We need a floor-mounted four-axis palletizing robot arm for food, feed and cement plants, where people still stack sacks and crates at the end of the line. It has to carry 130 kg, gripper included, at 3157 mm from the waist axis, and the load must stay level wherever it goes. Load inertia about the flange axis is up to 23 kg m². Speeds are 128°/s at the waist, 131°/s for each of the two arm axes and 297°/s at the flange. Taken one at a time with full load, they should get there in 1.2, 0.4, 0.4 and 0.15 s. The waist must cover a full turn and the flange a turn each way. Repeatability is ±0.5 mm.

Customers set it down with a 1.5 tonne truck, so aim for 1400 kg. With the upper arm level it has to pass under 2.7 m, and it can be 1.3 m wide. It bolts to our floor plates: eight M20 at (±270, ±320) and (±320, ±270) mm, with 16 mm dowels at (290, −290) and (−290, 290). Existing grippers have a 125 mm register and M8 screws on a 110 mm circle, and want six air lines and twelve signal pairs. It runs on 380 V, IP30, 0 to 45 °C. The control cabinet is a separate job. A plant fitter must be able to grease it and change any motor without taking the arm apart.

We'll build 200 a year, and the arm should cost us no more than €17,000. We have our own machining and assembly halls. Around us are sheet metal and welding shops, plastics moulders, iron and aluminium foundries, a forge, gear cutters, heat treaters and spring makers, and we buy drives and bearings from the usual catalogues.

---

**What the load asks**

The 130 kg weighs 1275 N, or 4.0 kN m about the waist at full reach. The arm's own weight matters as much, so every kilogram beyond the shoulder must earn its place. I rate the axes at 126, 401, 458 and 2291°/s², which brings them to speed in 1.02, 0.33, 0.29 and 0.13 s. The flange then needs 23 kg m² × 40 rad/s² = 920 N m.

I use a lower arm of 1250 mm and a forearm of 1394 mm. The shoulder stands 270 mm ahead of the waist axis and the flange 250 mm ahead of the wrist pivot. The arms stop 8° short of straight, which costs only 6 mm: 270 + 2637 + 250 = 3157 mm.

**Keeping the load level and the motors low**

A motor could pitch the wrist. That means a fifth servo, reducer and drive channel, and even a unit like the flange's own puts about 16 kg at the arm's end. I use two parallelograms instead. A lower link runs from an anchor on the turntable to a triangle on the elbow axis, and an upper link runs from the triangle to the wrist. They add roughly 97 kg, but the load stays level by geometry, even with the power off.

The forearm's drive could sit at the elbow. Its motor and reducer weigh about 85 kg, and at 1.25 m they would add 1.0 kN m to the shoulder. I put both arm drives on the shoulder axis, facing each other on two cheeks of the turntable. The far one turns the lower arm. The near one turns a 458 mm crank, whose push rod moves the forearm's tail.

Near its limits the rod lies almost in line with the crank. I set crank and tail 5° off the forearm's line, which leaves 13° at one limit and 14° at the other. The worst lever is 458 × sin 13° = 103 mm. Speeding up axis 3 takes an estimated 6.9 kN m, so the rod pulls 67 kN. Without the offset the lever would be 64 mm and the pull 108 kN.

**Holding the arm up**

With the lower arm level, about 375 kg of load, wrist, forearm and links hangs at 1.25 m. With the arm's own weight that is some 5.6 kN m. The drive gives 35 N m × 159 × 0.85 = 4.7 kN m continuously, so it needs help.

A counterweight giving 1.9 kN m at half a metre would weigh 390 kg, which the mass target rules out. I use a compression spring in a pivoted housing, pulling on a pin 108 mm behind the shoulder axis. Its wire is 26 mm, its outside diameter 184 mm, and it has 11 active coils, for 107 N/mm. With the arm upright it is squeezed by 52 mm to 5.6 kN, but its line passes through the shoulder and gives no torque. With the arm level it gives 18.2 kN × 106 mm = 1.9 kN m, leaving 3.7 kN m for the motor. At the end of the range it reaches 19.6 kN.

**Four drives**

All reducers are bought cycloidal units whose own bearings carry the joint. Axes 2 and 3 share one motor type, one reducer size and one cover casting, which serves the price. At 131°/s the motor turns at 3471 rpm, under its 4000. Its peak gives 11.8 kN m at the joint, against an estimated 8.5 kN m for axis 2 and 6.9 for axis 3.

The waist needs a hollow middle for the cables, so its motor stands 300 mm off the axis. One gear pair over that distance, at the same ratio, would need a wheel about 480 mm across. With an idler between them, 24, 42 and 92 teeth of module 3 do it with a 282 mm wheel. The gears sit ahead of the 35.6:1 reducer, which shrinks their backlash: two meshes of 0.12 mm at 138 mm radius become 0.15 mm at full reach. Peak torque is 71 × 35.61 × 92/24 × 0.8 = 7.8 kN m, against an estimated 6.5. The motor turns at 2912 rpm, under its 3000.

The flange has a 2 kW motor on an 81:1 reducer. The reducer limits it to 1029 N m, which covers the 920.

**Castings and pivots**

A welded arm needs no pattern, but cutting, fitting, welding and stress relief recur on every one. At 200 a year and this price, ductile iron in sand wins for the base, arms, links, crank and brackets. The lower arm and forearm are hollow round long cores, with general walls of 10 to 11 mm and more iron at the forks. The balancer's barrel is cored wider on its two free sides, away from the trunnions, which leaves 14 mm there. A round bore would leave 26 mm and weigh 7 kg more, though the spring's 19.6 kN puts only 1.4 MPa on the barrel's 14,000 mm². Most castings have 1.5° of draft and 3 mm of stock where they are cut. The turntable and wrist have too many undercuts for a simple pattern, so they are cast from glued foam, which needs no draft.

Pins are 42CrMo4, turned and ground, with seal lands hardened where they turn. The levelling links use one pivot four times: two 30208 taper bearings back to back on an overhung 40 mm pin. A ground spacer sets the preload. The push rod's foot and the triangle's hub use the same layout with 32014 bearings on 70 mm. At the elbow a 70 mm pin and a sleeve tie the fork's ears together, and the bearing thrust stays in the forearm's hub. The rod's top and the balancer's eye have spherical roller bearings, which put no thrust on their forks.

Caps, spacers and pins are turned, and the base's plates and panels and the forearm's service cover are laser-cut sheet. None of these needs a pattern or a mould.

**Fifteen lines through a turning waist**

Twelve lines of 10 mm and three of 14 rise through an 88 mm tube. A split frame grips them in the base and a slit rubber guide above the tube. The waist's 182° is taken up over 0.8 m, about 230° per metre, in lines made for 360. Nine go on as a flat band through both arms: two for the flange motor, six for air and one for the gripper's signals. The band lies in waves past the elbow, with 1610 mm between clamps where full stretch asks 1520.

**Putting it together, and getting back in**

The waist reducer goes on the base, then the turntable and its gears. Lower arm, crank and push rod are joined on the bench and hoisted between the cheeks. Both shoulder reducers then enter from outside, followed by covers and motors. The balancer is bolted down and pinned to the arm, and its spring is drawn up from behind by a nut with the arm upright. Forearm, wrist and links follow. The harness is drawn in before its guide, clamps and covers are closed.

Each motor comes off by four screws from outside. The arm must be propped first, because the brake leaves with the motor. Two locking bars must therefore come with every robot, one to hold the lower arm to the turntable and one to hold the crank; they have to be worked out for the full weight, with no help from the spring, and for whatever pose a dead motor leaves the arm in. The spring never holds less than 5.6 kN, so its nut is backed off before its pin is drawn. This is done with the arm upright: with the arm level, the nut would run off its thread while the spring still pushes. Each reducer has a nipple, and the three large ones have a drain.

**Check against the brief**

- Payload: the drives hold it, with 3.7 and 3.1 kN m (estimates) against 4.7 continuous. The castings' fatigue life is to be tested, above all at the lower arm's fork, where I estimate 110 MPa.
- Reach: met, 3157 mm. Level load: met by geometry.
- Speeds: met, all motors below their top speed: 2912 of 3000 rpm at the waist, 3471 of 4000 at the arms and 4010 of 5000 at the flange.
- Run-up times: inside the peak torques by estimate, one axis at a time (for 0.4 s axis 3 needs at most 5.8 kN m, of the 6.9 allowed at 13°); to be tested, above all far out, where the waist bearing's tilt may ask for slower starts. Those would miss the times asked, so the tilt has to be worked out at full reach against the bearing's 20.6 kN m (11.1 at rest). If it is over, the waist needs a larger reducer.
- Load inertia: met, 920 of 1029 N m.
- Travel: met, ±182° and ±360°.
- Repeatability: to be tested.
- Mass: missed. I estimate 1508 kg against 1400, too much for the 1.5 tonne truck. The iron castings and levelling links are the price of low cost and a level load. At least 108 kg must come out, so the base and both shoulder covers should go to the aluminium foundry, at a higher price. The same shapes would be about 130 kg lighter, but stiffness, fits, threads and the true saving have to be worked out.
- Height and width: met, 2381 of 2700 mm over the upper link and 1170 of 1300 mm over the shoulder motors.
- Floor plate, gripper face, air and signals: met, with eight 22 mm bolt holes and two 16 mm dowel holes where asked, a 125 mm register, eight M8 threads on 110 mm, six air ports and 24 signal poles.
- 380 V: met for the speeds, as the highest back-EMF is the waist motor's, 28.4 N m / 16.5 A × 305 rad/s / √3 = 303 V. The peak torque left near top speed has to be read from the motors' curves. IP30 and 0 to 45 °C: to be tested.
- Greasing: met, with nipples on the reducers and the elbow, and plugged ports at the other taper and spherical roller bearings. Motor changes: met at the waist and the flange, but missed at the two arm drives until they can be locked.
- Cost: not costed. Castings, drives and bearings have to be priced against the €17,000 before release. Sand castings, shared shoulder drives and repeated pivots serve it.

Two weak spots remain. When axes move together or far out, the controller must scale accelerations down to protect the motors and the waist bearing. It must also limit axis 3's torque wherever crank and push rod come near one line, which depends on the angles of both arm axes: there the full 11.8 kN m would load the rod with 115 kN. I set the limit at 30.7 kN m times the sine of the angle between the two. That is 6.9 kN m at 13°, which holds the rod to its 67 kN, and it lets the full torque through from 23° on.

The model that follows still has its iron base and shoulder covers, and no locking bars. I won't release it until it has been priced, it is light enough for the truck and a fitter can lock both arm drives.

design.py (build123d, millimetres) builds the pieces and their assembly, and ends with product, the parts list, where each made piece names the folder of its shop programs. Its other words: bodies: what moves as one, the first standing still; joins: how the copies of a body hold; joints: a tree, each at 0 in the pose drawn; loops: pins that close a linkage; couples: gears, screws, belts and cables; springs: their two ends; cables: drawn only; order: each copy with the way it comes from, and how far; show: about six seconds of the product at work; stands: false if it is held, hung or bolted down; mounted: what a wall, door or bench holds; carries: the load of its use; yearly: how many are made in a year; spec: the ratings, loads, sizes and flows of such a product; drives: what moves each axis; tools: tool points with their payload. Part 1 of 5:

FILE: design.py
"""Four-axis palletizing robot: 130 kg at a reach of 3157 mm, with three parallelograms and a spring balancer."""

import math
from functools import cache
from typing import NamedTuple

from build123d import *


# ---------------------------------------------------------------- axes and links
SHOULDER_X, SHOULDER_Z = 270, 753.5
LOWER_ARM, FOREARM = 1250, 1394
FLANGE_X, FLANGE_Z = 250, -240  # the flange's face, from the wrist pivot
CRANK, CRANK_ANGLE = 458, 175  # crank and tail, against the forearm's line
HORN = (398, 285)  # upper levelling pivots, from elbow and wrist
ANCHOR = (-311, 160)  # lower levelling pivots, from shoulder and elbow
TRUNNION = (-300, 755)  # the balancer's pivot on the turntable
BALANCER_Y, TRUNNION_Y = 140, 128  # the balancer's middle, and its half width over the trunnion bosses
SPRING_ARM = 108  # the balancer's pin, behind the shoulder axis
AXIS_2, AXIS_3 = -32, -20  # as it stands; plus is the lower arm forward of upright, and the forearm below level
RANGE_1, RANGE_2, RANGE_3, RANGE_4 = (-182, 182), (-50, 97), (-22, 122), (-360, 360)
COUPLED = (-82, 71)  # axis 3 against axis 2

# ---------------------------------------------------------------- shop sizes
DRAFT, STOCK = 1.5, 3  # castings: degrees, and metal left on a face that is machined
PRESS, TIGHT, SNUG, SLIP = 0.06, 0.02, 0.02, 0.05  # on the diameter: pressed, a tight bearing ring (m5, N6), pushed home by hand and clamped (g6), and free
BREAK = 0.5  # the chamfer on a cut edge that a hand meets
SHIM = 0.5  # a pack of shim rings, chosen at assembly
ROOT = 1.2  # the radius at the foot of a pin's shoulder, inside the bearing's own
RAMPS = {55: (2, 3.5), 85: (2.5, 4.5), 100: (2.5, 4.5)}  # a seal's land, and its lead-in to DIN 3760: rise, length
RING_CORD, RING_GROOVE, RING_CHAMFER = 2.5, (3.4, 1.9), 3.5  # O-rings are squeezed 24 % in a groove and 18 % in a chamfer
PITCH = {3: 0.5, 4: 0.7, 5: 0.8, 6: 1, 8: 1.25, 10: 1.5, 12: 1.75, 14: 1.5, 16: 2, 27: 2, 36: 2}
FINE = (14, 27, 36)
CLEAR = {3: 3.4, 4: 4.5, 5: 5.5, 6: 6.6, 8: 9, 10: 11, 12: 13.5, 16: 17.5}
HEAD = {3: 5.5, 4: 7, 5: 8.5, 6: 10, 8: 13, 10: 16, 12: 18, 16: 24}  # ISO 4762
SOCKET = {3: 2.5, 4: 3, 5: 4, 6: 5, 8: 6, 10: 8, 12: 10, 16: 14}
COUNTERBORE = {6: 11, 8: 15, 12: 20, 16: 26}
COUNTERSINK = {10: 22.4}  # ISO 10642
WAYS = {"+X": (1, 0, 0), "-X": (-1, 0, 0), "+Y": (0, 1, 0), "-Y": (0, -1, 0), "+Z": (0, 0, 1), "-Z": (0, 0, -1)}
UP = (Align.CENTER, Align.CENTER, Align.MIN)
DOWN = (Align.CENTER, Align.CENTER, Align.MAX)
FLIP = Rot(180, 0, 0)


# ================================================================ outlines and drafted bodies
class Eye(NamedTuple):
    """A circle that an outline wraps."""
    x: float
    y: float
    r: float


def polar(r, degrees):
    return r * math.cos(math.radians(degrees)), r * math.sin(math.radians(degrees))


def outline(points):
    """A face bounded by lines and tangent arcs. Anticlockwise; (x, y, r) is a corner of that radius."""
    if len(points) == 1:
        return Pos(points[0].x, points[0].y) * Face(Wire.make_circle(points[0].r))
    lines = []
    for p, q in zip(points, [*points[1:], points[0]]):
        r, s = (e.r if isinstance(e, Eye) else 0 for e in (p, q))
        a, b = Vector(p[0], p[1]), Vector(q[0], q[1])
        way = (b - a).normalized().rotate(Axis.Z, math.degrees(math.asin((r - s) / (b - a).length)))
        out = Vector(way.Y, -way.X)
        lines.append([a + out * r, b + out * s, way])
    arcs = []
    for k, p in enumerate(points):
        before, after = lines[k - 1], lines[k]
        if not isinstance(p, Eye):
            back = (p[2] if len(p) > 2 else 0) * math.tan(math.radians(before[2].get_angle(after[2])) / 2)
            before[1], after[0] = before[1] - before[2] * back, after[0] + after[2] * back
        if (before[1] - after[0]).length > 1e-6:
            arcs.append(Edge.make_tangent_arc(before[1], before[2], after[0]))
    return Face(Wire([*(Edge.make_line(a, b) for a, b, _ in lines), *arcs]))


def box(x0, x1, y0, y1, r=0):
    return [(x0, y0, r), (x1, y0, r), (x1, y1, r), (x0, y1, r)]


def both_sides(half):
    """An outline from its half at y > 0, which runs toward -x."""
    return [*half, *((p[0], -p[1], *p[2:]) for p in reversed(half))]


def creases(solid):
    """The edges at which two faces meet at an angle."""
    normals = {}
    for face in solid.faces():
        for edge in face.edges():
            normals.setdefault(edge, []).append(face.normal_at(edge @ 0.5))
    return [edge for edge, n in normals.items() if len(n) == 2 and n[0].get_angle(n[1]) > 15]


def rounded(solid, r):
    return solid.solid().fillet(r, creases(solid)) if r else solid


def slab(plane, points, low, high, edge=0, draft=DRAFT, within=None):
    """An outline drawn out from the parting plane to low and high with draft, trimmed to another body, its edges rounded."""
    face = outline(points)
    face = face if face.normal_at().Z > 0 else -face
    if draft:
        first, *rest = [Solid.extrude_taper(face if h > 0 else -face, (0, 0, h), draft) for h in (low, high) if h]
        solid = first.fuse(*rest) if rest else first
    else:
        solid = Solid.extrude(Pos(0, 0, low) * face, (0, 0, high - low))
    solid = plane.location * solid.solid()
    return rounded((solid & within).solid() if within else solid, edge)


def plate(points, y0, y1, parting=None, edge=0, within=None):
    """A side outline (x, z) from y0 to y1; with a parting it has draft."""
    y = y0 if parting is None else parting
    return slab(Plane.XZ.offset(-y), points, y - y1, y - y0, edge, 0 if parting is None else DRAFT, within)


def plan(points, z0, z1, parting=None, edge=0):
    """An outline seen from above (x, y), from z0 to z1; with a parting it has draft."""
    z = z0 if parting is None else parting
    return slab(Plane.XY.offset(z), points, z0 - z, z1 - z, edge, 0 if parting is None else DRAFT)


def spun(points, arc=360):
    """A half section (r, z) turned about z."""
    return Solid.revolve(Plane.XZ.location * outline(points), arc, Axis.Z)


def at(x, y, z, way="+Z"):
    """A place on a face: its z points out of the metal."""
    return Plane((x, y, z), x_dir=(0, 1, 0) if "X" in way else (1, 0, 0), z_dir=WAYS[way]).location


def along(place, z):
    return place * Pos(0, 0, z)


def ring(place, d, angles):
    """Places on a circle of diameter d: so many, evenly spaced and straddling x, or at these angles."""
    angles = [(k + 0.5) * 360 / angles for k in range(angles)] if isinstance(angles, int) else angles
    return [place * Pos(*polar(d / 2, a)) for a in angles]


def grid(place, xs, ys):
    return [place * Pos(x, y) for x in xs for y in ys]


# ================================================================ machined seats and holes
class Seat(NamedTuple):
    kind: str
    place: Location
    d: float
    depth: float
    lead: float = 0  # chamfer at the mouth, or the point of a tap's drill
    size: float = 0  # a flat's length, a groove's width, the depth of a tap's drill, or a cored diameter
    path: Wire = None  # an edge that is broken


def faced(place, d, clear=STOCK + 1, cored=0):
    """A round face; all that stands up to clear above it is cut away."""
    return [Seat("face", place, d, clear, size=cored)]


def flat(place, length, width, clear=STOCK + 1):
    return [Seat("flat", place, width, clear, size=length)]


def bored(place, d, depth, lead=1, cored=0, fit=True):
    return [Seat("bore" if fit else "pocket", place, d, depth, lead, cored)]


def lead_in(place, d):
    """The chamfer at a bore's far end."""
    return [Seat("lead", place, d - 0.2, 8, 1.1)]


def broken(place, path):
    """The edge of a cut face is broken along a path in that face, which has the metal on its left."""
    return [Seat("edge", place, 0, BREAK, path=Wire(path.edges()))]


def drafted(r, high):
    """What is left of a half width so far from the parting."""
    return r - abs(high) * math.tan(math.radians(DRAFT))


def broken_rim(place, r, parting=None, arc=(0, 360)):
    """Round a faced boss; with a parting, it lies along y and has draft."""
    return broken(place, Edge.make_circle(r if parting is None else drafted(r, place.position.Y - parting), Plane.XY, *arc))


def broken_mouths(places, d):
    return [Seat("mouth", p, d, BREAK) for p in places]


def grooved(place, d, width, depth, lead=0):
    """What stands inside the groove is a spigot."""
    return [Seat("groove", place, d, depth, lead, width)]


def ring_groove(place, bore):
    return [Seat("ring", place, bore + RING_CORD, RING_GROOVE[1], size=RING_GROOVE[0])]


def drilled(places, d, depth):
    return [Seat("drill", p, d, depth) for p in places]


def sunk(places, d, depth):
    return [Seat("sink", p, d, depth) for p in places]


def reamed(places, d, depth):
    return [Seat("ream", p, d, depth) for p in places]


def tapped(places, m, depth, drill=None):
    return [Seat("tap", p, m, depth, size=drill or depth + 3 * PITCH[m]) for p in places]


def blind(places, m, engaged):
    """Threads in the wall of a grease chamber: no deeper than their screws need."""
    return tapped(places, m, engaged + 1.75 * PITCH[m], engaged + 3.5 * PITCH[m])


def counterbored(places, m, head, depth):
    return sunk(places, COUNTERBORE[m], head) + drilled(places, CLEAR[m], depth)


def countersunk(places, m, depth):
    return [Seat("drill", p, CLEAR[m], depth, (COUNTERSINK[m] - CLEAR[m]) / 2) for p in places]


# A cover or bracket sits on one round dowel and one diamond pin, whose head touches its hole on two lands only
DIAMONDS = {8: (24, 1.6, 0.04), 12: (36, 2.5, 0.02)}  # length, width of a land, play of the head: the holes' distance may differ by 0.1 and by 0.048
PIN_ROOM = 0.3  # over its head


def pin_holes(places, d, depth, room=0):
    """The dowel's hole is so deep; the diamond pin is shut in between the floors of its two."""
    return reamed(places[:1], d, depth) + reamed(places[1:], d, DIAMONDS[d][0] / 2 + room)


DRAIN, DRAIN_L, DRAIN_SUNK, GREASE_WAY = 14, 10, 1.5, 10  # a DIN 906 plug, and the drilling that leads to it


def drain_seats(place, long, feed, deep):
    """A grease outlet: a plugged drilling from outside, which meets one from the reducer's seat."""
    return [Seat("tap", place, DRAIN, DRAIN_L + 4, 3.75, long), *drilled([feed], GREASE_WAY, deep)]


def grease_seats(place, deep):
    """A nipple or a plug, and the drilling behind it."""
    return tapped([place], 6, 9) + drilled([along(place, -11)], 4, deep - 11)


# Each axis has two reamed holes, one on either side of its joint, which a gauge enters at the axis's zero
ZERO_D, ZERO_DEPTH = 6, 10
FLAT_CORNER = 10  # what the cutter leaves


def seat_solid(s):
    r = s.d / 2
    if s.kind == "face":
        return Solid.make_cylinder(r, s.depth)
    if s.kind == "flat":
        return plan(box(-s.size / 2, s.size / 2, -r, r, FLAT_CORNER), 0, s.depth)
    if s.kind in ("groove", "ring"):
        inner, outer = r - s.size / 2, r + s.size / 2
        return spun([(inner, -s.depth), (outer, -s.depth), (outer, 0), *([(inner - s.lead, 0), (inner, -s.lead)] if s.lead else [(inner, 0)])])
    if s.kind == "edge":
        across = Plane(s.path @ 0, x_dir=(s.path % 0).cross(Vector(0, 0, 1)), z_dir=-(s.path % 0))
        return Solid.sweep(across.location * outline([(-2 * s.depth, s.depth), (s.depth, -2 * s.depth), (s.depth, s.depth)]), s.path)
    if s.kind == "mouth":
        return spun([(0, -2 * s.depth), (r - s.depth, -2 * s.depth), (r + s.depth, 0), (0, 0)])
    if s.kind == "tap":
        core = r - PITCH[s.d] / 2
        return spun([(0, -s.size - s.lead), (core, -s.size), (core, -s.depth), (r, -s.depth), (r, 0), (0, 0)] if s.size > s.depth else box(0, r, -s.depth, 0))
    return spun([(0, -s.depth), (r, -s.depth), *([(r, -s.lead), (r + s.lead, 0)] if s.lead else [(r, 0)]), (0, 0)])


def machine(seats):
    """Takes the seats and holes out of the part that is being built."""
    for kinds in (("face", "flat"), ("bore", "pocket", "groove", "ring", "sink"), ("lead", "drill", "ream", "tap", "edge"), ("mouth",)):
        if tools := [s.place * seat_solid(s) for s in seats if s.kind in kinds]:
            add(tools, mode=Mode.SUBTRACT)


def revolved(section):
    """Adds a turned half section (r, z) to the part that is being built."""
    revolve(Plane.XZ.location * outline(section), Axis.Z)


def shoulder(small, large, z, side, root):
    """From a land up to a larger one, which lies on that side along z."""
    rise, long = RAMPS.get(round(large), (0, 0))
    foot = (small / 2, z, root) if 0 < 2 * root <= large - small - 2 * rise - 1 else (small / 2, z)
    return [foot, *([(large / 2 - rise, z)] if rise else []), (large / 2, z + side * long)]


def steps(z, *lands, lead=1, bore=0, root=0, mouth=0):
    """The half section of a stepped shaft: its first z, then (diameter, z at which it ends). Both ends are chamfered, and a seal's land has its lead-in.
    root is the radius in its inside corners, mouth the chamfer of its bore."""
    points = []
    for (d, end), (next_d, _) in zip(lands, lands[1:]):
        points += shoulder(d, next_d, end, 1, root) if d < next_d else shoulder(next_d, d, end, -1, root)[::-1]
    (first, _), (last, end) = lands[0], lands[-1]
    (a, b), (c, f) = (RAMPS.get(round(d), (lead, lead)) for d in (first, last))
    outside = [(first / 2 - a, z), (first / 2, z + b), *points, (last / 2, end - f), (last / 2 - c, end)]
    return [(bore / 2 + mouth, z), *outside, (bore / 2 + mouth, end), *([(bore / 2, end - mouth), (bore / 2, z + mouth)] if mouth else [])]


# ================================================================ the harness lies as a flat band, in five clamps
LANES = [11 * k for k in range(-4, 5)]
LINE_D, POWER_D = 10, 14
CLAMP_L, CLAMP_W, CLAMP_T, CLAMP_SCREWS = 120, 20, 10, ((0,), (-54, 54))
BAND_Y = 33  # its middle, between the lower arm's legs
TUBE_LANES = [polar(37, 22.5 * k) for k in range(-4, 5)]  # the same lines in the waist's tube
MOTOR_LANES = [((-18, -26), (-2, -14)), ((-33, 0), (-15, 0)), ((-18, 26), (-2, 14))]  # power and encoder: near shoulder, waist, far shoulder
GRIP, GRIP_SCREWS = (160, 64, 17), ((-72, 72), (-20, 20))  # the split frame that holds all lines in the base
GRIP_LANES = {**{lane: (12 * (k - 4), 12) for k, lane in enumerate(TUBE_LANES)},
              **{lane: (36 * (k - 1) + y, -12) for k, pair in enumerate(MOTOR_LANES) for lane, y in zip(pair, (-9, 9))}}
LANE_D = {lane: POWER_D if any(lane == power for power, _ in MOTOR_LANES) else LINE_D for lane in GRIP_LANES}


def clamp_pad(place, high):
    return slab(Plane(along(place, -high)), box(-CLAMP_W / 2 - 3, CLAMP_W / 2 + 3, -CLAMP_L / 2 - 6, CLAMP_L / 2 + 6, 5), 0, high)


def clamp_seats(place):
    return tapped(grid(place, *CLAMP_SCREWS), 5, 12)


class Taper(NamedTuple):
    """A taper roller bearing, ISO 355, with the abutments that leave its cage free."""
    size: int
    bore: float
    od: float
    t: float
    cone: float
    cup: float
    roller: float
    count: int
    angle: float
    apex: float
    back: float  # the bore behind the cup
    front: float  # the bore before the cup
    nose: float  # the ring before the cone


class Pivot(NamedTuple):
    """A boss with two bearings back to back on an overhung pin; its lengths run from the eye's face.
    The cups are pressed in. The cones slide on, and are clamped on a spacer that is ground to give each pair its preload."""
    bearing: Taper
    seal: tuple
    collar: float
    spacer: float  # between the cups
    r: float
    cap: tuple  # diameter, thickness, pocket, circle of the screws
    pieces: tuple  # cup spacer, cone spacer, cap

    @property
    def cups(self):
        """Where their backs lie."""
        return self.collar + self.bearing.t, self.collar + self.bearing.t + self.spacer

    @property
    def cones(self):
        """Where their fronts lie."""
        return self.collar + self.bearing.cone, self.pin_end - self.bearing.cone

    @property
    def pin_end(self):
        return self.cups[1] + self.bearing.t

    @property
    def end(self):
        return self.cups[1] + self.bearing.cup + CAP_SPIGOT

    @property
    def core(self):
        return self.bearing.front - 8


SMALL = Taper(30208, 40, 80, 19.75, 18, 16, 9.4, 17, 13.9, -131, 70, 74, 48)
LARGE = Taper(32014, 70, 110, 25, 25, 19, 9.5, 25, 16.2, -161, 100, 105, 78)
SEAL, LARGE_SEAL, TUBE_SEAL = (55, 80, 8), (85, 110, 10), (100, 120, 12)  # lip seals, DIN 3760
GAP = 3  # between two links at a pivot
BOSS_R, EYE_R, EYE_T = 56, 50, 42  # a boss that holds bearings; an eye that holds a pin
CAP_D, CAP_T, CAP_SPIGOT, CAP_CIRCLE, CAP_SCREW, CAP_HEAD = 108, 10, 9.75, 94, 6, 6.5
LIGHT = Pivot(SMALL, SEAL, 13, 9.5, BOSS_R, (CAP_D, CAP_T, 4, CAP_CIRCLE), ("Cup spacer", "Cone spacer", "Pivot cap"))  # the levelling links
HEAVY = Pivot(LARGE, LARGE_SEAL, 17, 6, 71, (138, 12, 6.5, 124), ("Large cup spacer", "Large cone spacer", "Large cap"))  # the push rod's foot and the triangle's hub
BOSS_END = LIGHT.end
FORK_COLLAR, EAR_FLOOR, EAR_LIP, EAR_CORE = 16, 6, 68, 62  # wrist and trunnions: the pin's shoulder and the seal's, from the tongue's face; the bore of that shoulder
FORK_CUP = FORK_COLLAR + SMALL.t
EAR_END = FORK_CUP + SHIM + CAP_SPIGOT
WASHER_D, WASHER_T, WASHER_SCREW = 50, 9, 10
END_PLATE_D, END_CIRCLE, END_SCREWS = 84, 44, 3  # on a large pin
END_PLAY, END_THREAD = 0.5, 24  # a pin ends short of its washer, so that the screw clamps
TAIL_BEARING, EYE_BEARING = (50, 90, 28), (30, 62, 25)  # sealed spherical roller bearings: they put no thrust on their forks


def boss_seats(place, p=LIGHT, screws=4):
    """A boss on an overhung pin; place lies on the eye's face, its z along the pin. A lip between seal and cup stops them both."""
    end, mouth, b = along(place, p.end), along(place, GAP) * FLIP, p.bearing
    lip = (GAP + p.seal[2], p.cups[0] - b.cup)
    return (faced(end, 2 * p.r + 4, cored=p.core) + faced(mouth, 2 * p.r + 4, cored=p.core)
            + bored(end, b.od - TIGHT, p.end - lip[1], cored=p.core) + bored(mouth, p.seal[1], p.seal[2], cored=p.core)
            + bored(along(place, lip[0]) * FLIP, b.front, lip[1] - lip[0] + 1, 0, p.core, False) + tapped(ring(end, p.cap[3], screws), CAP_SCREW, 15))


def boss_rims(place, r, p=LIGHT, parting=None):
    return broken_rim(along(place, p.end), r, parting) + broken_rim(along(place, GAP) * FLIP, r, parting)


def eye_seats(place):
    """The eye that an overhung pin is pressed into."""
    back = along(place, -EYE_T) * FLIP
    return (faced(place, 2 * EYE_R + 6, cored=32) + faced(back, 2 * EYE_R + 6, cored=32) + bored(place, SMALL.bore, EYE_T + 0.5, cored=32) + lead_in(back, SMALL.bore)
            + [s for p in (place, back) for s in broken_rim(p, drafted(EYE_R, EYE_T / 2))])


def ear_seats(place, end=EAR_END, d=2 * BOSS_R + 8, circle=CAP_CIRCLE, screws=4):
    """One ear of a fork; place lies on the tongue's face, its z outward."""
    face = along(place, end)
    return (faced(face, d, cored=EAR_CORE) + bored(face, SMALL.od, end - EAR_FLOOR, cored=EAR_CORE)
            + bored(along(place, EAR_FLOOR), EAR_LIP, EAR_FLOOR - GAP + 1, 0, EAR_CORE, False) + tapped(ring(face, circle, screws), CAP_SCREW, 15))


def swivel_seats(face, thick, size):
    """An eye that holds a spherical roller bearing in its middle, pressed against a shoulder."""
    _, od, wide = size
    deep = (thick + wide) / 2
    return bored(face, od - TIGHT, deep, cored=od - 12) + bored(along(face, -deep), od - 7, thick - deep + 1, 0, od - 12, False)


# ================================================================ base
FOOT_T = 40
FOOT = both_sides([(350, 50, 8), (333, 62, 10), (333, 140, 60), (350, 200, 40), (350, 305, 25), (295, 367.5, 25), (180, 367.5, 40), (125, 333, 40),
                   (55, 333, 12), (38, 352, 10), (-38, 352, 10), (-55, 333, 12), (-125, 333, 40), (-180, 367.5, 40), (-285, 367.5, 25), (-350, 295, 25)])
FOOT_PARTING = 6
ANCHOR_HOLES = [(sx * x, sy * y) for x, y in ((270, 320), (320, 270)) for sx in (1, -1) for sy in (1, -1)]  # for M20 floor bolts
FLOOR_DOWELS = [(290, -290), (-290, 290)]
ANCHOR_HOLE_D, FLOOR_DOWEL_D = 22, 16
FORKLIFT_HOLES = [(sx * x, sy * y) for x, y in ((175, 340), (225, 340), (200, 306)) for sx in (1, -1) for sy in (1, -1)]
DRUM_R, DRUM_TOP, SEAT_R, SEAT_Z, DECK_Z = 265, 140, 210, 152, 112
DRUM = [(0, 20), (DRUM_R + 2, 20), (DRUM_R - 1, DRUM_TOP, 5), (SEAT_R + 1, DRUM_TOP, 3), (SEAT_R, SEAT_Z + STOCK), (0, SEAT_Z + STOCK)]
GUTTER = [(DRUM_R - 5, 27), (316, 27, 6), (318, 50), (DRUM_R - 5, 50)]
RIM = [(312, 30), (329, 30), (328, 45, 3), (313, 45, 3)]
DRUM_LUGS, GUSSETS = (235, 300, 325, 60, 125), (35, 145)
BOX_Y, BOX_X = 128, -535
BOX = [(BOX_X + 3, FOOT_PARTING, 5), (-215, FOOT_PARTING, 5), (-215, 118, 10), (-290, 172, 50), (-400, 172, 16), (-400, 345, 6), (-492, 345, 6), (-492, 308, 6), (BOX_X + 3, 308, 6)]
BOX_ROOM = [(BOX_X + 17, 22, 8), (-200, 22, 8), (-200, 92, 10), (-296, 156, 40), (-434, 156, 25), (-434, 330, 8), (-477, 330, 8), (-477, 292, 8), (BOX_X + 17, 292, 8)]
BOX_SWEEP, STOP_LUG = 418, box(-432, -385, 258, 352, 6)  # the tower is hollowed to clear the turntable
TUBE_WAY = 104  # under the cable tube, wider than its bore and rounded
BASE_ROOM = [(0, -STOCK), (222, -STOCK), (222, 28, 4), (243, 40, 8), (241, DECK_Z, 14), (TUBE_WAY / 2, DECK_Z, 12), (TUBE_WAY / 2, SEAT_Z + STOCK), (0, SEAT_Z + STOCK)]
PANEL_Y, PANEL_Z, PANEL_T = 134, (10, 154), 4
PANEL_AT = at(BOX_X, 0, sum(PANEL_Z) / 2, "-X")
PANEL_WINDOW, PANEL_SCREWS = box(-107, 107, -56, 56, 12), ((-121, 121), (-56, 0, 56))
HATCH_AT, HATCH, HATCH_WINDOW, HATCH_SCREWS = at(BOX_X, 0, 228, "-X"), (170, 116), box(-66, 66, -46, 46, 8), ((-76, 76), (-46, 46))
EARTH_AT = at(-440, 14, 235, "-X")  # behind the battery hatch
BOTTOM_D, BOTTOM_RECESS, BOTTOM_CIRCLE = 494, 10, 468
WAIST_PILOT, WAIST_Z, WAIST_BOLT_CIRCLE = 340, SEAT_Z - 5, 280
TUBE_D, TUBE_BORE, TUBE_FLANGE, TUBE_FLANGE_T, TUBE_TOP = 100, 88, 120, 10, 449
GRIP_AT, GRIP_RIB = at(-380, 0, 76, "-X"), (62, 130, -40, 70, 6)  # the harness's frame lies on a rib at each side of the tunnel
WAIST_OUTLET, WAIST_DRAIN = at(0, WAIST_BOLT_CIRCLE / 2, WAIST_Z), at(0, DRUM_R, 126, "+Y")  # under the reducer
WAIST_ZERO, WAIST_ZERO_D = polar(250, 120), 10  # a pin drops through the disc into the drum


@cache
def base_casting():
    with BuildPart() as base:
        add(plan(FOOT, -STOCK, FOOT_T, FOOT_PARTING))
        fillet(base.faces().sort_by(Axis.Z)[-1].edges(), 4)
        add(spun(RIM))
        add(spun(GUTTER), mode=Mode.SUBTRACT)
        add(spun(DRUM))
        add([Rot(0, 0, a) * plan(box(250, 284, -16, 16, 9), 20, 52, 20, 4) for a in DRUM_LUGS])
        add([Rot(0, 0, a) * plate([(250, 20, 3), (324, 20, 3), (324, 44, 6), (250, 88, 3)], -9, 9, edge=2) for a in GUSSETS])
        tower = plate(BOX, -BOX_Y, BOX_Y, edge=4) - plan([Eye(0, 0, BOX_SWEEP)], 176, 400)
        add(tower)
        add([plate(STOP_LUG, y, y + 30, edge=3) - plan([Eye(0, 0, BOX_SWEEP - 4)], 176, 400) for y in (-BOX_Y - 3, BOX_Y - 27)])
        add(plan(box(-440, -375, 60, 120, 6), 340, 362, edge=3))
        add(slab(Plane(PANEL_AT), box(-PANEL_Y - 2, PANEL_Y + 2, -73, 73, 8), -18, 0, draft=0))
        add(slab(Plane(HATCH_AT), box(-88, 88, -61, 61, 8), -16, 0, draft=0))
    return base.part


@cache
def base_room():
    with BuildPart() as room:
        add(spun(BASE_ROOM))
        add(plate(BOX_ROOM, 14 - BOX_Y, BOX_Y - 14, edge=6))
        add(slab(Plane(PANEL_AT), PANEL_WINDOW, -30, 10, draft=0))
        add(slab(Plane(HATCH_AT), HATCH_WINDOW, -30, 10, draft=0))
        add(slab(Plane(EARTH_AT), [Eye(0, 0, 10)], -10, 0, draft=0), mode=Mode.SUBTRACT)
        add([slab(Plane(GRIP_AT), box(*sorted(side * y for y in GRIP_RIB[:2]), *GRIP_RIB[2:]), -20, 0, draft=0) for side in (-1, 1)], mode=Mode.SUBTRACT)
    return room.part


BOTTOM_AT = at(0, 0, BOTTOM_RECESS, "-Z")
FORKLIFT_AT, DRUM_HOLES = [at(x, y, FOOT_T) for x, y in FORKLIFT_HOLES], ring(at(0, 0, DRUM_TOP), 480, (15, 30, 45, 60, 215, 230))
BASE_SEATS = (flat(at(0, 0, 0, "-Z"), 730, 760) + bored(at(0, 0, 0, "-Z"), BOTTOM_D + 3, BOTTOM_RECESS, BREAK, 444, False)
              + tapped(ring(BOTTOM_AT, BOTTOM_CIRCLE, 8), 6, 15) + broken(at(0, 0, 0, "-Z"), outline(FOOT)) + broken_rim(at(0, 0, SEAT_Z), SEAT_R)
              + drilled([at(x, y, 0, "-Z") for x, y in ANCHOR_HOLES], ANCHOR_HOLE_D, FOOT_T + 1) + reamed([at(x, y, 0, "-Z") for x, y in FLOOR_DOWELS], FLOOR_DOWEL_D, FOOT_T + 1)
              + [s for holes, d in ((ANCHOR_HOLES, ANCHOR_HOLE_D), (FLOOR_DOWELS, FLOOR_DOWEL_D)) for z, up in ((0, "-Z"), (FOOT_T, "+Z"))
                 for s in broken_mouths([at(x, y, z, up) for x, y in holes], d)]
              + faced(at(0, 0, SEAT_Z), 2 * SEAT_R + 6, cored=TUBE_WAY) + bored(at(0, 0, SEAT_Z), WAIST_PILOT, SEAT_Z - WAIST_Z, cored=TUBE_WAY)
              + bored(at(0, 0, WAIST_Z), TUBE_FLANGE, TUBE_FLANGE_T, RING_CHAMFER, TUBE_WAY)
              + drain_seats(WAIST_DRAIN, DRUM_R - WAIST_BOLT_CIRCLE / 2 + 6, WAIST_OUTLET, WAIST_Z - WAIST_DRAIN.position.Z)
              + reamed([at(*WAIST_ZERO, DRUM_TOP)], WAIST_ZERO_D, 14) + tapped(grid(GRIP_AT, *GRIP_SCREWS), 5, 21, 21)
              + blind(ring(at(0, 0, WAIST_Z), WAIST_BOLT_CIRCLE, 12), 16, 20)
              + tapped(FORKLIFT_AT, 16, 24) + broken_mouths(FORKLIFT_AT, 16) + tapped(DRUM_HOLES, 10, 15) + broken_mouths(DRUM_HOLES, 10)
              + tapped(grid(PANEL_AT, *PANEL_SCREWS), 6, 12) + tapped(grid(HATCH_AT, *HATCH_SCREWS), 6, 11) + tapped([EARTH_AT], 6, 11))


def make_base():
    with BuildPart() as base:
        add(base_casting())
        add(base_room(), mode=Mode.SUBTRACT)
        machine(BASE_SEATS)
    return base.part


# ================================================================ turntable
NECK_Z, NECK_R, DISC_R, DISC_Z, DISC_TOP = 240, 219, 358, 284, 305
CASE_PILOT, CASE_BOLT_CIRCLE = 356, 386
MODULE, PINION_TEETH, IDLER_TEETH, WHEEL_TEETH = 3, 24, 42, 92
TRAIN_ANGLE = -102  # the line of the waist gears
IDLER_R = MODULE * (WHEEL_TEETH + IDLER_TEETH) / 2
PINION_R = IDLER_R + MODULE * (IDLER_TEETH + PINION_TEETH) / 2
TRAIN = Rot(0, 0, TRAIN_ANGLE)
CASE_ANGLES = [TRAIN_ANGLE + 50 + 22.5 * k for k in range(16)]  # the last three lie under the gears
FLOOR_Z, GEAR_Z, GEAR_T, LID_Z = 352, 378, 32, 420  # the gear chamber
TABLE = [(175, NECK_Z - STOCK), (NECK_R, NECK_Z - STOCK), (NECK_R + 1, DISC_Z, 5), (DISC_R, DISC_Z, 3), (DISC_R, DISC_TOP, 4), (150, DISC_TOP), (150, 272, 8), (175, 260, 8)]
GEAR_CASE = [Eye(0, 0, 170), (150, -94, 40), Eye(IDLER_R, 0, 94), Eye(PINION_R, 0, 66), Eye(IDLER_R, 0, 94), (150, 94, 40)]
GEAR_ROOM = [Eye(0, 0, 148), (140, -72, 20), Eye(IDLER_R, 0, 72), Eye(PINION_R, 0, 46), Eye(IDLER_R, 0, 72), (140, 72, 20)]
LID_SCREWS = [*(polar(159, a) for a in (50, 100, 155, 205, 260, 310)), (IDLER_R - 5, 83), (IDLER_R - 5, -83)]
LID_DOWELS = [polar(159, 75), polar(159, 285)]
CHEEK_R, CHEEK_IN, CHEEK_OUT, BUTTRESS_IN, BUTTRESS_OUT = 185, 233, 296, 246, 300
# the bowl's sections: height; where its side ends, and the radius there; its front, the front's half width, and the radius there
BOWL = [(296, 150, 50, 287, 95, 250), (350, 152, 52, 287, 95, 250), (410, 172, 60, 290, 100, 240), (470, 235, 70, 312, 140, 150), (530, 300, 60, 346, 200, 70), (590, 362, 40, 384, 240, 40)]
BOWL_ROOM = [(290, 158, 40, 265, 88, 228), (350, 160, 40, 265, 88, 228), (410, 176, 44, 268, 92, 218), (470, 204, 50, 286, 116, 128), (530, 250, 50, 314, 150, 60), (600, 310, 40, 356, 180, 30)]
CRANK_SWING, LIP_BLEND = 250, 45  # the bowl clears the crank's rim and lug, and its lip runs round into the cheeks
BUTTRESS = [(104, 296, 6), (134, 296, 6), (134, 385, 30), (182, 408, 40), (385, 600, 60), (425, 680, 10), (104, 700, 10)]
BUTTRESS_POCKET = [(124, 418, 20), (168, 422, 20), (305, 562, 22), (124, 640, 10)]
BUTTRESS_RIB = box(142, 164, 426, 640, 10)
# the near buttress stands free of the walls, and its heel is blended into the disc behind and inside
HEEL_X, HEEL_BLEND = BUTTRESS[0][0], 40
HEEL = [(60, 5 - BUTTRESS_OUT), (124, 5 - BUTTRESS_OUT), (154, -274), (203, -202), (60, -202)]
HEEL_ROOM = [(-20, -400, 50), (HEEL_X, -400, 50), (HEEL_X, -BUTTRESS_IN, 4), (300, -BUTTRESS_IN, 50), (300, -120, 50), (-20, -120, 50)]
MARK_LUG, MARK_HOLES = box(92, 150, 840, 916, 5), (100, 120)
PILLOW_Z, PILLOW_SCREW_X, PILLOW_MID = 690, 72, (GAP + EAR_END) / 2
NEAR_WALL_Y, FAR_WALL_Y = (-40, 8), (272, 322)
FAR_WALL_CAST = (FAR_WALL_Y[0], FAR_WALL_Y[1] - 4)  # beside the anchor's pad
NEAR_WALL = [(-322, 296, 5), (-208, 296, 5), (-208, PILLOW_Z + STOCK, 5), (-445, PILLOW_Z + STOCK, 14), (-482, 645, 25),
             (-482, 588, 8), (-517, 578, 8), (-517, 538, 20), (-322, 345, 30)]
FAR_WALL = [(-150, 296, 5), (112, 296, 5), (112, 596, 30), (62, PILLOW_Z + STOCK, 20), (-445, PILLOW_Z + STOCK, 14), (-482, 645, 25), (-482, 560, 20), (-225, 398, 40), (-150, 330, 20)]
WALL_WINDOW = [(-452, 560, 8), (-240, 560, 12), (-240, 655, 12), (-425, 660, 25), (-452, 630, 25)]
WALL_POCKET = [(-500, 542, 8), (-318, 364, 14), (-300, 542, 10)]
FAR_WINDOW = [(-236, 445, 10), (-130, 372, 25), (60, 372, 25), (60, 445, 25)]
FAR_POCKET = [(-300, 476, 14), (84, 476, 14), (84, 585, 14), (44, 664, 14), (-176, 664, 14), (-212, 536, 14), (-330, 536, 10)]
WALL_WEB = [(-470, 528, 4), (-250, 392, 4), (-238, 410, 4), (-440, 552, 4), (-470, 552, 4)]
STOP_PADS = [(-28, 64), (148, 66)]  # on the disc: first angle, arc
OUTPUT_Y, CASE_SEAT_Y, CASE_BODY, CASE_ROOM, CASE_CIRCLE = 200, 260, 284, 332, 304  # the shoulder reducers
COVER_CIRCLE = 350
CHEEK_ARCS, WALL_EDGE = ((-44, 202), (225, 270)), (-438, -213)  # where a cheek's rim stands free of its buttress; the straight edges beside a trunnion block
ANCHOR_AT = at(SHOULDER_X + ANCHOR[0], FAR_WALL_Y[1], 620, "+Y")
ANCHOR_PAD = box(-80, 80, -64, 64, 12)
ANCHOR_SCREWS, ANCHOR_DOWELS = ((-55, 55), (-42, 42)), ((-55, 55), (0,))
PILOT_BEARING, IDLER_BEARING, WHEEL_BEARING, CRANK_BEARING = (50, 80, 16), (30, 62, 16), (120, 150, 16), (80, 170, 39)  # 6010, 6206, 6824, 6316


def bowl(rows, back, half):
    return Solid.make_loft([Pos(0, 0, z) * outline(both_sides([(front, y, r), (side, half, s), (back, half)])).outer_wire() for z, side, s, front, y, r in rows])


@cache
def turntable_casting():
    with BuildPart() as table:
        add(spun(TABLE))
        add([Rot(0, 0, a) * spun(box(312, DISC_R + 2, 296, 317, 3), arc) for a, arc in STOP_PADS])
        add(Rot(0, 0, -92) * spun(box(300, DISC_R - 14, 296, 313, 3), 22))
        # the bowl that carries the cheeks
        add(bowl(BOWL, 107, BUTTRESS_OUT - 1.5) - bowl(BOWL_ROOM, 60, BUTTRESS_IN + 1) - plate([Eye(SHOULDER_X, SHOULDER_Z, CRANK_SWING)], -CHEEK_IN, CHEEK_IN, edge=LIP_BLEND))
        for side in (-1, 1):
            add(plate(BUTTRESS, *sorted((side * BUTTRESS_IN, side * BUTTRESS_OUT)), edge=4))
            add(plate(BUTTRESS_POCKET, *sorted((side * 264, side * 320)), edge=6), mode=Mode.SUBTRACT)
            add(plate(BUTTRESS_RIB, *sorted((side * 252, side * 278)), edge=7))
            add(plate([Eye(SHOULDER_X, SHOULDER_Z, CHEEK_R)], *sorted((side * CHEEK_IN, side * (CHEEK_OUT + STOCK))), edge=2))
        add(plan(HEEL, 296, DISC_TOP + HEEL_BLEND) - plan(HEEL_ROOM, DISC_TOP, DISC_TOP + 3 * HEEL_BLEND, edge=HEEL_BLEND))
        add(plate(MARK_LUG, -262, -CHEEK_IN - 3, edge=2))
        # the two walls that carry the balancer
        add(plate(NEAR_WALL, *NEAR_WALL_Y, edge=4) - plate(WALL_WINDOW, -60, -2, edge=4) - plate(WALL_POCKET, -60, -10, edge=5))
        add(plate(FAR_WALL, *FAR_WALL_CAST, edge=4) - plate(WALL_WINDOW, 260, 330) - plate(FAR_WINDOW, 260, 330) - plate(FAR_POCKET, 250, 287, edge=5))
        add(slab(Plane(ANCHOR_AT), ANCHOR_PAD, -10, STOCK, draft=0))
        add(plate(WALL_WEB, 0, 280))
        # the gear chamber
        add(TRAIN * plan(GEAR_CASE, 296, LID_Z + STOCK))
        add(TRAIN * plan(GEAR_ROOM, FLOOR_Z, LID_Z + 10), mode=Mode.SUBTRACT)
        add(TRAIN * plan([Eye(IDLER_R, 0, 30)], FLOOR_Z - 5, FLOOR_Z + 8 + STOCK))
        add(TRAIN * plan([Eye(PINION_R, 0, 50)], FLOOR_Z - 5, GEAR_Z - 6 + STOCK))
        add(TRAIN * plan([Eye(PINION_R, 0, 33)], 312, GEAR_Z, edge=8), mode=Mode.SUBTRACT)
        add(spun([(0, 230), (151, 230), (149, 330, 12), (104, 330), (104, FLOOR_Z + 2), (0, FLOOR_Z + 2)]), mode=Mode.SUBTRACT)
        add(TRAIN * plate(box(176, 262, DISC_TOP, 326, 8), -120, 120), mode=Mode.SUBTRACT)
    return table.part


def cheek_at(side):
    return at(SHOULDER_X, side * CHEEK_OUT, SHOULDER_Z, "+Y" if side > 0 else "-Y")


CASE_BOLTS = ring(at(0, 0, DISC_TOP - 2), CASE_BOLT_CIRCLE, CASE_ANGLES[:13])
PILLOWS = [at(TRUNNION[0], BALANCER_Y + side * (TRUNNION_Y + PILLOW_MID), PILLOW_Z) for side in (-1, 1)]
IDLER_AT, PILOT_AT = TRAIN * at(IDLER_R, 0, FLOOR_Z + 8), TRAIN * at(PINION_R, 0, GEAR_Z - 6)
DISC_HOLES = [p * FLIP for p in ring(at(0, 0, DISC_Z), 672, (-20, -5, 10, 25, 157, 172, 193, 208))]  # for stop blocks
MARK_AT = [at(x + 4, -262, 900, "-Y") for x in MARK_HOLES]
TURNTABLE_SEATS = (faced(at(0, 0, NECK_Z, "-Z"), 2 * NECK_R + 6, cored=350) + bored(at(0, 0, NECK_Z, "-Z"), CASE_PILOT, 12, cored=350)
                   + drilled([along(p, NECK_Z - DISC_TOP + 2) * FLIP for p in CASE_BOLTS], CLEAR[12], DISC_TOP - NECK_Z + 1)
                   + sunk([along(p, 2) for p in CASE_BOLTS], 24, 2)
                   + faced(at(0, 0, LID_Z), 346, cored=290) + flat(TRAIN * at(240, 0, LID_Z), 264, 236)
                   + faced(IDLER_AT, 66) + bored(IDLER_AT, IDLER_BEARING[0], 22)
                   + faced(PILOT_AT, 88, cored=66) + bored(PILOT_AT, PILOT_BEARING[1] - TIGHT, PILOT_BEARING[2], cored=66)
                   + tapped([TRAIN * at(x, y, LID_Z) for x, y in LID_SCREWS], 8, 18) + pin_holes([TRAIN * at(x, y, LID_Z) for x, y in LID_DOWELS], 8, 14)
                   + [s for p in PILLOWS for s in flat(p * Pos(-40, 0), 270, 84) + tapped(grid(p, (-PILLOW_SCREW_X, PILLOW_SCREW_X), (0,)), 16, 23, 26.5)]
                   + tapped(DISC_HOLES, 12, 34, 34) + broken_mouths(DISC_HOLES, 12)
                   + [s for side in (-1, 1) for p in [cheek_at(side)] for s in
                      faced(p, 2 * CHEEK_R + 2, BUTTRESS_OUT - CHEEK_OUT + 1, CASE_ROOM - 8) + bored(p, CASE_ROOM, CHEEK_OUT - CASE_SEAT_Y, RING_CHAMFER, CASE_ROOM - 8)
                      + faced(along(p, CASE_SEAT_Y - CHEEK_OUT), CASE_ROOM - 10, cored=CASE_BODY - 8)
                      + bored(along(p, CASE_SEAT_Y - CHEEK_OUT), CASE_BODY, CASE_SEAT_Y - CHEEK_IN + 1, cored=CASE_BODY - 8)
                      + blind(ring(along(p, CASE_SEAT_Y - CHEEK_OUT), CASE_CIRCLE, 16), 12, 16) + tapped(ring(p, COVER_CIRCLE, 8), 6, 14)]
                   + reamed([at(*WAIST_ZERO, DISC_Z, "-Z")], WAIST_ZERO_D, DISC_TOP - DISC_Z + 1)
                   + reamed([at(SHOULDER_X, side * (CHEEK_IN + 12), SHOULDER_Z + CHEEK_R) for side in (-1, 1)], ZERO_D, ZERO_DEPTH)
                   + tapped(MARK_AT, 8, 12) + broken_mouths(MARK_AT, 8)
                   + flat(ANCHOR_AT, 170, 138) + tapped(grid(ANCHOR_AT, *ANCHOR_SCREWS), 16, 25, 28.5) + pin_holes(grid(ANCHOR_AT, *ANCHOR_DOWELS), 12, 20)
                   + broken_rim(at(0, 0, NECK_Z, "-Z"), NECK_R) + broken(ANCHOR_AT, outline(ANCHOR_PAD))
                   + [s for side in (-1, 1) for arc in CHEEK_ARCS for s in broken_rim(cheek_at(side), CHEEK_R, arc=sorted(-side * a for a in arc))]
                   + [s for wall in (NEAR_WALL_Y, FAR_WALL_CAST) for y, ends in zip(wall, (WALL_EDGE, WALL_EDGE[::-1])) for s in broken(at(0, y, PILLOW_Z), Edge.make_line(*((x, 0) for x in ends)))])


def make_turntable():
    with BuildPart() as table:
        add(turntable_casting())
        machine(TURNTABLE_SEATS)
    return table.part


# ---------------------------------------------------------------- gear cover with the waist motor's pedestal (x along the gear train)
LID_T, LID_BOSS, LID_BOSS_R, PEDESTAL_Z = 16, 450, 92, 540
HEAD_Z, HEAD_HALF, HEAD_R = 514, 92, 22  # the pedestal's square head
TOP_HALF, TOP_CORNER = (drafted(r, PEDESTAL_Z - HEAD_Z) for r in (HEAD_HALF, HEAD_R))  # on the motor's face
PEDESTAL = [(0, LID_Z + 4), (64, LID_Z + 4), (64, 470, 40), (82, 517), (0, 517)]
PEDESTAL_ROOM = [(0, LID_Z - 8), (46, LID_Z - 8), (46, 480, 30), (54, 505, 30), (54, PEDESTAL_Z + 8), (0, PEDESTAL_Z + 8)]
PEDESTAL_RIB = [(55, 440, 2), (68, 440, 2), (108, 516, 2), (55, 516, 2)]
MOTOR_SPIGOT, MOTOR_CIRCLE, MOTOR_RING = 114.3, 200, 130  # 180 frame servo motor, and the O-ring under its flange
PEDESTAL_AT = at(PINION_R, 0, PEDESTAL_Z)
LID_NIPPLE, LID_VENT = at(-120, 0, LID_Z + LID_T), at(0, -120, LID_Z + LID_T)
GUIDE_CIRCLE = 160
WAIST_CLAMP = TRAIN.inverse() * at(116, BAND_Y, 502)


@cache
def gear_cover_casting():
    with BuildPart() as cover:
        add(plan(GEAR_CASE, LID_Z - STOCK, LID_Z + LID_T, LID_Z - STOCK))
        fillet(cover.faces().sort_by(Axis.Z)[-1].edges(), 4)
        add(plan([Eye(0, 0, LID_BOSS_R)], LID_Z + 4, LID_BOSS + STOCK, LID_Z + 4))
        add(plan([Eye(IDLER_R, 0, 30)], LID_Z + 4, LID_Z + 26, LID_Z + 4, 3))
        add(clamp_pad(WAIST_CLAMP, 72))
        add(Pos(PINION_R, 0) * spun(PEDESTAL))
        add(Pos(PINION_R, 0) * plan(box(-HEAD_HALF, HEAD_HALF, -HEAD_HALF, HEAD_HALF, HEAD_R), HEAD_Z, PEDESTAL_Z + STOCK, HEAD_Z))
        add([Pos(PINION_R, 0) * Rot(0, 0, a) * Pos(0, y) * plate(PEDESTAL_RIB, -4, 4) for a in (45, 135, 225, 315) for y in (-15, 15)])
        add(Pos(PINION_R, 0) * spun(PEDESTAL_ROOM), mode=Mode.SUBTRACT)
    return cover.part


GEAR_COVER_SEATS = (flat(at(100, 0, LID_Z, "-Z"), 560, 360) + bored(at(0, 0, LID_Z, "-Z"), WHEEL_BEARING[1], 14, cored=96)
                    + bored(at(0, 0, LID_Z + 14, "-Z"), TUBE_D + 6, 4, 0, 96, False) + bored(at(IDLER_R, 0, LID_Z, "-Z"), IDLER_BEARING[0], 14)
                    + pin_holes([at(x, y, LID_Z, "-Z") for x, y in LID_DOWELS], 8, LID_T + 1, PIN_ROOM)
                    + faced(at(0, 0, LID_BOSS), 190, cored=96) + bored(at(0, 0, LID_BOSS), TUBE_SEAL[1], TUBE_SEAL[2], cored=96)
                    + counterbored([at(x, y, LID_Z + LID_T) for x, y in LID_SCREWS], 8, 2, LID_T + 1)
                    + flat(PEDESTAL_AT, 200, 200) + bored(PEDESTAL_AT, MOTOR_SPIGOT, 8, cored=108) + tapped(ring(PEDESTAL_AT, MOTOR_CIRCLE, 4), 12, 27, 27)
                    + ring_groove(PEDESTAL_AT, MOTOR_RING) + tapped([LID_NIPPLE, LID_VENT], 6, LID_T + 1, LID_T + 1) + clamp_seats(WAIST_CLAMP)
                    + tapped(ring(at(0, 0, LID_BOSS), GUIDE_CIRCLE, 4), 6, 13) + broken_rim(at(0, 0, LID_BOSS), drafted(LID_BOSS_R, LID_BOSS - LID_Z - 4))
                    + broken(PEDESTAL_AT, outline(box(-TOP_HALF, TOP_HALF, -TOP_HALF, TOP_HALF, TOP_CORNER))))


def make_gear_cover():
    with BuildPart() as cover:
        add(gear_cover_casting())
        machine(GEAR_COVER_SEATS)
    return cover.part


# ---------------------------------------------------------------- shoulder cover (z outward from the cheek)
COVER_R, COVER_T, COVER_DISC, COVER_PAD, MOTOR_Z = 183, 12, 135, 95, 42
COVER_SPIGOT, COVER_TOP = 10, 24  # the spigot centres the motor and its gear in the reducer: 5.5 of it bear, beyond the O-ring's chamfer
COVER = [(52, 12), (123, 12, 5), (125, 2, 3), (162, 2, 0.5), (162.4, -COVER_SPIGOT - STOCK), (COVER_R, -COVER_SPIGOT - STOCK), (COVER_R - 0.6, COVER_T, 9), (COVER_DISC + 1, COVER_T, 2),
         (COVER_DISC, COVER_TOP, 3), (52, COVER_TOP)]
PAD_R, PAD_FOOT = 24, COVER_TOP - 6
PAD_HALF, PAD_CORNER = (drafted(r, MOTOR_Z - PAD_FOOT) for r in (COVER_PAD, PAD_R))  # on the motor's face
COVER_NIPPLE, COVER_VENT = at(-112, 0, COVER_TOP), at(112, 0, COVER_TOP)
COVER_SCREWS = ring(at(0, 0, COVER_T), COVER_CIRCLE, 8)  # the reducer goes in from outside, so its cover is screwed on


@cache
def shoulder_cover_casting():
    with BuildPart() as cover:
        add(spun(COVER))
        add(plan(box(-COVER_PAD, COVER_PAD, -COVER_PAD, COVER_PAD, PAD_R), PAD_FOOT, MOTOR_Z + STOCK, PAD_FOOT))
        add(plan([Eye(0, 0, 53)], 0, 60), mode=Mode.SUBTRACT)
    return cover.part


SHOULDER_COVER_SEATS = (faced(at(0, 0, -COVER_SPIGOT, "-Z"), 2 * COVER_R + 6, cored=320) + grooved(at(0, 0, -COVER_SPIGOT, "-Z"), CASE_ROOM - SLIP + 20, 20, COVER_SPIGOT, 1)
                        + flat(at(0, 0, MOTOR_Z), 204, 204) + bored(at(0, 0, MOTOR_Z), MOTOR_SPIGOT, 31, cored=106)
                        + blind(ring(at(0, 0, MOTOR_Z), MOTOR_CIRCLE, 4), 12, 15) + counterbored(COVER_SCREWS, 6, CAP_HEAD, COVER_T + 1) + broken_mouths(COVER_SCREWS, COUNTERBORE[6])
                        + ring_groove(at(0, 0, MOTOR_Z), MOTOR_RING) + tapped([COVER_NIPPLE, COVER_VENT], 6, 13, 13)
                        + broken(at(0, 0, MOTOR_Z), outline(box(-PAD_HALF, PAD_HALF, -PAD_HALF, PAD_HALF, PAD_CORNER))))


def make_shoulder_cover():
    with BuildPart() as cover:
        add(shoulder_cover_casting())
        machine(SHOULDER_COVER_SEATS)
    return cover.part


# ================================================================ lower arm (x from shoulder to elbow, z to the rear)
HUB_R, ARM_Y, ARM_FAR, ARM_WALL = 187, 88, 114, 11
FORK_IN, FORK_OUT, ELBOW_R = 88, 138, 90  # the push rod's 67 kN put 110 MPa on the fork
ARM_SIDE = [Eye(0, 0, HUB_R), (500, -156, 900), (880, -118, 200), (985, -146, 60), (1185, -92, 200), Eye(LOWER_ARM, 0, ELBOW_R - 6), (1150, 30, 40), (190, 22, 45)]
ARM_PLAN = [(-220, -ARM_Y), (935, -ARM_Y, 40), (1045, -128, 40), (1400, -128), (1400, 128), (1055, 128, 40), (1000, ARM_FAR, 40), (400, ARM_FAR, 500), (165, 176, 120), (-220, 176)]

# the front wall thickens toward the slot between the legs
ARM_ROOM_SIDE = [(100, -154, 14), (300, -151, 300), (500, -143, 900), (885, -105, 100), (1040, -105, 14), (1040, 16, 14), (100, 9, 14)]
NEAR_CHEEK = -66  # the fork's near wall bears the push rod's pull, and is thickened inward
ARM_ROOM_PLAN = [(60, ARM_WALL - ARM_Y), (720, ARM_WALL - ARM_Y, 400), (850, NEAR_CHEEK, 400), (1100, NEAR_CHEEK), (1100, ARM_Y - ARM_WALL), (990, ARM_FAR - ARM_WALL, 40),
                 (398, ARM_FAR - ARM_WALL, 480), (215, 148, 20), (60, 148)]
CROTCH = [(800, -175, 10), (1400, -175, 10), (1400, 120, 10), (1100, 120, 10), (1100, 10, 6), (1035, 10, 40), (800, -100, 10)]
CROTCH_R = 40  # the corners of the opening in the front wall
CROTCH_PLAN = [(1420, FORK_IN), (1040, FORK_IN, 30), (958, 84, 30), (900, 68, 30), (828, 68, CROTCH_R), (828, NEAR_CHEEK, CROTCH_R), (1020, NEAR_CHEEK, 80), (1120, -FORK_IN, 80), (1420, -FORK_IN)]
FOLD_ROOM = [(930, -175, 10), (1200, -175, 10), (1200, 0, 10), (1140, -10, 40), (1058, -86, 60), (930, -128, 10)]  # where the forearm folds into that wall
LEG_Y, LUG_Y, ARM_FLANGE_Y = -32, (98, 114), 168
LEG_SLOT = [(-240, -240, 10), (150, -240, 10), (178, -150, 40), (178, 26, 10), (250, 26, 10), (250, 240, 10), (-240, 240, 10)]
CLEVIS_ROOM = [Eye(0, 0, 168), (170, 28, 6), (240, 28, 6), (240, 240, 10), (-240, 240, 10), (-240, 8, 10), (-172, 8, 4)]
CARRIER_PILOT, OUTPUT_CIRCLE = 250, 190
OUTPUT_ANGLES = [g + a for g in (90, 210, 330) for a in (24, 48, 72, 96)]  # three groups, between the reducer's crankshafts
OUTLET_ANGLE, OUTLET_DROP = 330, 14  # old grease leaves through the bore of this crankshaft, and so far behind the reducer's seat
ARM_FLANGE_R = HUB_R - 8
STOP_BOSS = [(200, -98, 8), (236, -128, 8), (292, -92, 8), (296, -10, 8), (200, -10, 8)]
STOP_POCKET, STOP_STUD = box(925, 1008, -8, 50, 8), Eye(941, 6, 7)
ARM_SCALLOPS = [(400, 470), (770, 830)]
ELBOW_CAP_CIRCLE = 150
SPRING_PIN_D, SPRING_PIN_LOCK = EYE_BEARING[0], 8
STUB_BOSS_R, STUB_BOSS_Y, STUB_ROOM = 102, -70, 152  # round the crank's bearing, which settles 1 short of its shoulder as the reducers are bolted
ARM_CLAMPS = [at(132, BAND_Y, -6, "-Z"), at(940, 0, 2, "-Z")]
LEG_POCKET = box(STUB_BOSS_R + 2, 170, -32, 10, 8)  # keeps the near leg's walls even
# the bridge between the legs runs round into the far one
BRIDGE = [(116, LEG_Y - 40, 5), (190, LEG_Y - 40, 5), (190, LUG_Y[1] - 2, 5), (76, LUG_Y[1] - 2, 5), (76, LUG_Y[0] + 1, 5), (116, LUG_Y[0] + 1, 32)]


@cache
def lower_arm_casting():
    with BuildPart() as arm:
        add(plate(ARM_SIDE, -140, 190, 0, 10, plan(ARM_PLAN, -300, 300)))
        add(plate([Eye(LOWER_ARM, 0, ELBOW_R + 2)], -FORK_OUT - STOCK, FORK_OUT + STOCK, 0))
        add(plate([Eye(0, 0, ARM_FLANGE_R)], ARM_FLANGE_Y, OUTPUT_Y + 6 + STOCK, ARM_FLANGE_Y))
        add(plate([Eye(0, 0, STUB_BOSS_R)], -ARM_Y - 2 - STOCK, STUB_BOSS_Y, STUB_BOSS_Y))
        add(plate(STOP_BOSS, -ARM_Y - 24, -ARM_Y + 6, -ARM_Y + 6, 5))
        add(plate(STOP_POCKET, -140, -ARM_Y + 5), mode=Mode.SUBTRACT)
        add(plate([STOP_STUD], -ARM_Y - 6, -ARM_Y + 8, -ARM_Y + 8, 2))
        add([plate([(a - 25, 27, 3), (a, 14, 10), (b, 14, 10), (b + 25, 27, 3), (b + 25, 40, 3), (a - 25, 40, 3)], -100, 7 - ARM_Y) for a, b in ARM_SCALLOPS], mode=Mode.SUBTRACT)
    return arm.part


@cache
def lower_arm_room():
    with BuildPart() as room:
        add(plate(ARM_ROOM_SIDE, -100, 190, edge=8, within=plan(ARM_ROOM_PLAN, -300, 300)) - plate([Eye(0, 0, 186)], -120, LEG_Y) - plate([Eye(0, 0, 184)], LUG_Y[0], 200))
        add(plate(LEG_SLOT, LEG_Y, LUG_Y[0], edge=8))
        add(plate(CLEVIS_ROOM, LUG_Y[1], ARM_FLANGE_Y - 1))
        add(plate(CROTCH, -100, 100, within=plan(CROTCH_PLAN, -300, 300)))
        add(plate(FOLD_ROOM, 1 - FORK_IN, 0, edge=6))
        add(at(0, LEG_Y, 0, "+Y") * spun(LEG_POCKET))
        add([plan(BRIDGE, -6, 22, edge=4), clamp_pad(ARM_CLAMPS[1], 20)], mode=Mode.SUBTRACT)
    return room.part


def elbow_at(side, y):
    return at(LOWER_ARM, side * y, 0, "+Y" if side > 0 else "-Y")


def output_drain(face, rim):
    """On the rim of a link that is bolted to a shoulder reducer."""
    return face * Rot(0, 0, OUTLET_ANGLE) * at(rim, 0, -6 - OUTLET_DROP, "+X")


def output_seats(face, rim):
    seat = along(face, -6)
    return (blind(ring(seat, OUTPUT_CIRCLE, OUTPUT_ANGLES), 16, 18)
            + drain_seats(output_drain(face, rim), rim - OUTPUT_CIRCLE / 2 + 6, ring(seat, OUTPUT_CIRCLE, [OUTLET_ANGLE])[0], OUTLET_DROP))


ARM_FACE = at(0, OUTPUT_Y + 6, 0, "+Y") * Rot(0, 0, 180)
SPRING_PIN_AT, STUB_BOSS = at(0, OUTPUT_Y, SPRING_ARM, "+Y"), at(0, -ARM_Y - 2, 0, "-Y")
SPRING_LOCK_AT = at(0, OUTPUT_Y - 16, ARM_FLANGE_R)  # a set screw bears on the balancer's pin
SPRING_LOCK_DEPTH = ARM_FLANGE_R - SPRING_ARM - SPRING_PIN_D / 2
LOWER_ARM_SEATS = (faced(ARM_FACE, 2 * HUB_R - 10) + bored(ARM_FACE, CARRIER_PILOT, 6) + output_seats(ARM_FACE, ARM_FLANGE_R)
                   + bored(along(SPRING_PIN_AT, 6), SPRING_PIN_D, OUTPUT_Y - LUG_Y[0] + 7, 0)
                   + drilled([SPRING_LOCK_AT], CLEAR[SPRING_PIN_LOCK], SPRING_LOCK_DEPTH - 16) + tapped([along(SPRING_LOCK_AT, 16 - SPRING_LOCK_DEPTH)], SPRING_PIN_LOCK, 18, 18)
                   + reamed([at(ARM_FLANGE_R, OUTPUT_Y - 8, 0, "+X")], ZERO_D, ZERO_DEPTH)
                   + faced(STUB_BOSS, 2 * STUB_BOSS_R + 6, cored=STUB_ROOM - 8) + bored(STUB_BOSS, CRANK_BEARING[1] - TIGHT, CRANK_BEARING[2] + 3, cored=STUB_ROOM - 8)
                   + bored(along(STUB_BOSS, -CRANK_BEARING[2] - 3), STUB_ROOM, 17, 0, STUB_ROOM - 8, False) + [s for p in ARM_CLAMPS for s in clamp_seats(p)]
                   + [s for side in (-1, 1) for s in
                      faced(elbow_at(side, FORK_OUT), 2 * ELBOW_R + 6, cored=LARGE_SEAL[0] - 8) + bored(elbow_at(side, FORK_OUT), LARGE_SEAL[0], FORK_OUT - FORK_IN + 1, 1.5, LARGE_SEAL[0] - 8)
                      + tapped(ring(elbow_at(side, FORK_OUT), ELBOW_CAP_CIRCLE, 4), 8, 20) + broken_rim(elbow_at(side, FORK_OUT), ELBOW_R + 2, 0)]
                   + broken_rim(ARM_FACE, ARM_FLANGE_R, ARM_FLANGE_Y) + broken_rim(STUB_BOSS, STUB_BOSS_R, STUB_BOSS_Y))


def make_lower_arm():
    with BuildPart() as arm:
        add(lower_arm_casting())
        add(lower_arm_room(), mode=Mode.SUBTRACT)
        machine(LOWER_ARM_SEATS)
    return arm.part


# ================================================================ crank (x from the shoulder to its pin)
CRANK_Y, CRANK_PARTING, RIM_Y = -143, -180, -228
RIM_R, RIM_FROM, RIM_ARC, RIM_HOLES = 206, -212, 136, [-200 + 15 * k for k in range(8)]  # holes for stop blocks
CRANK_R = 184
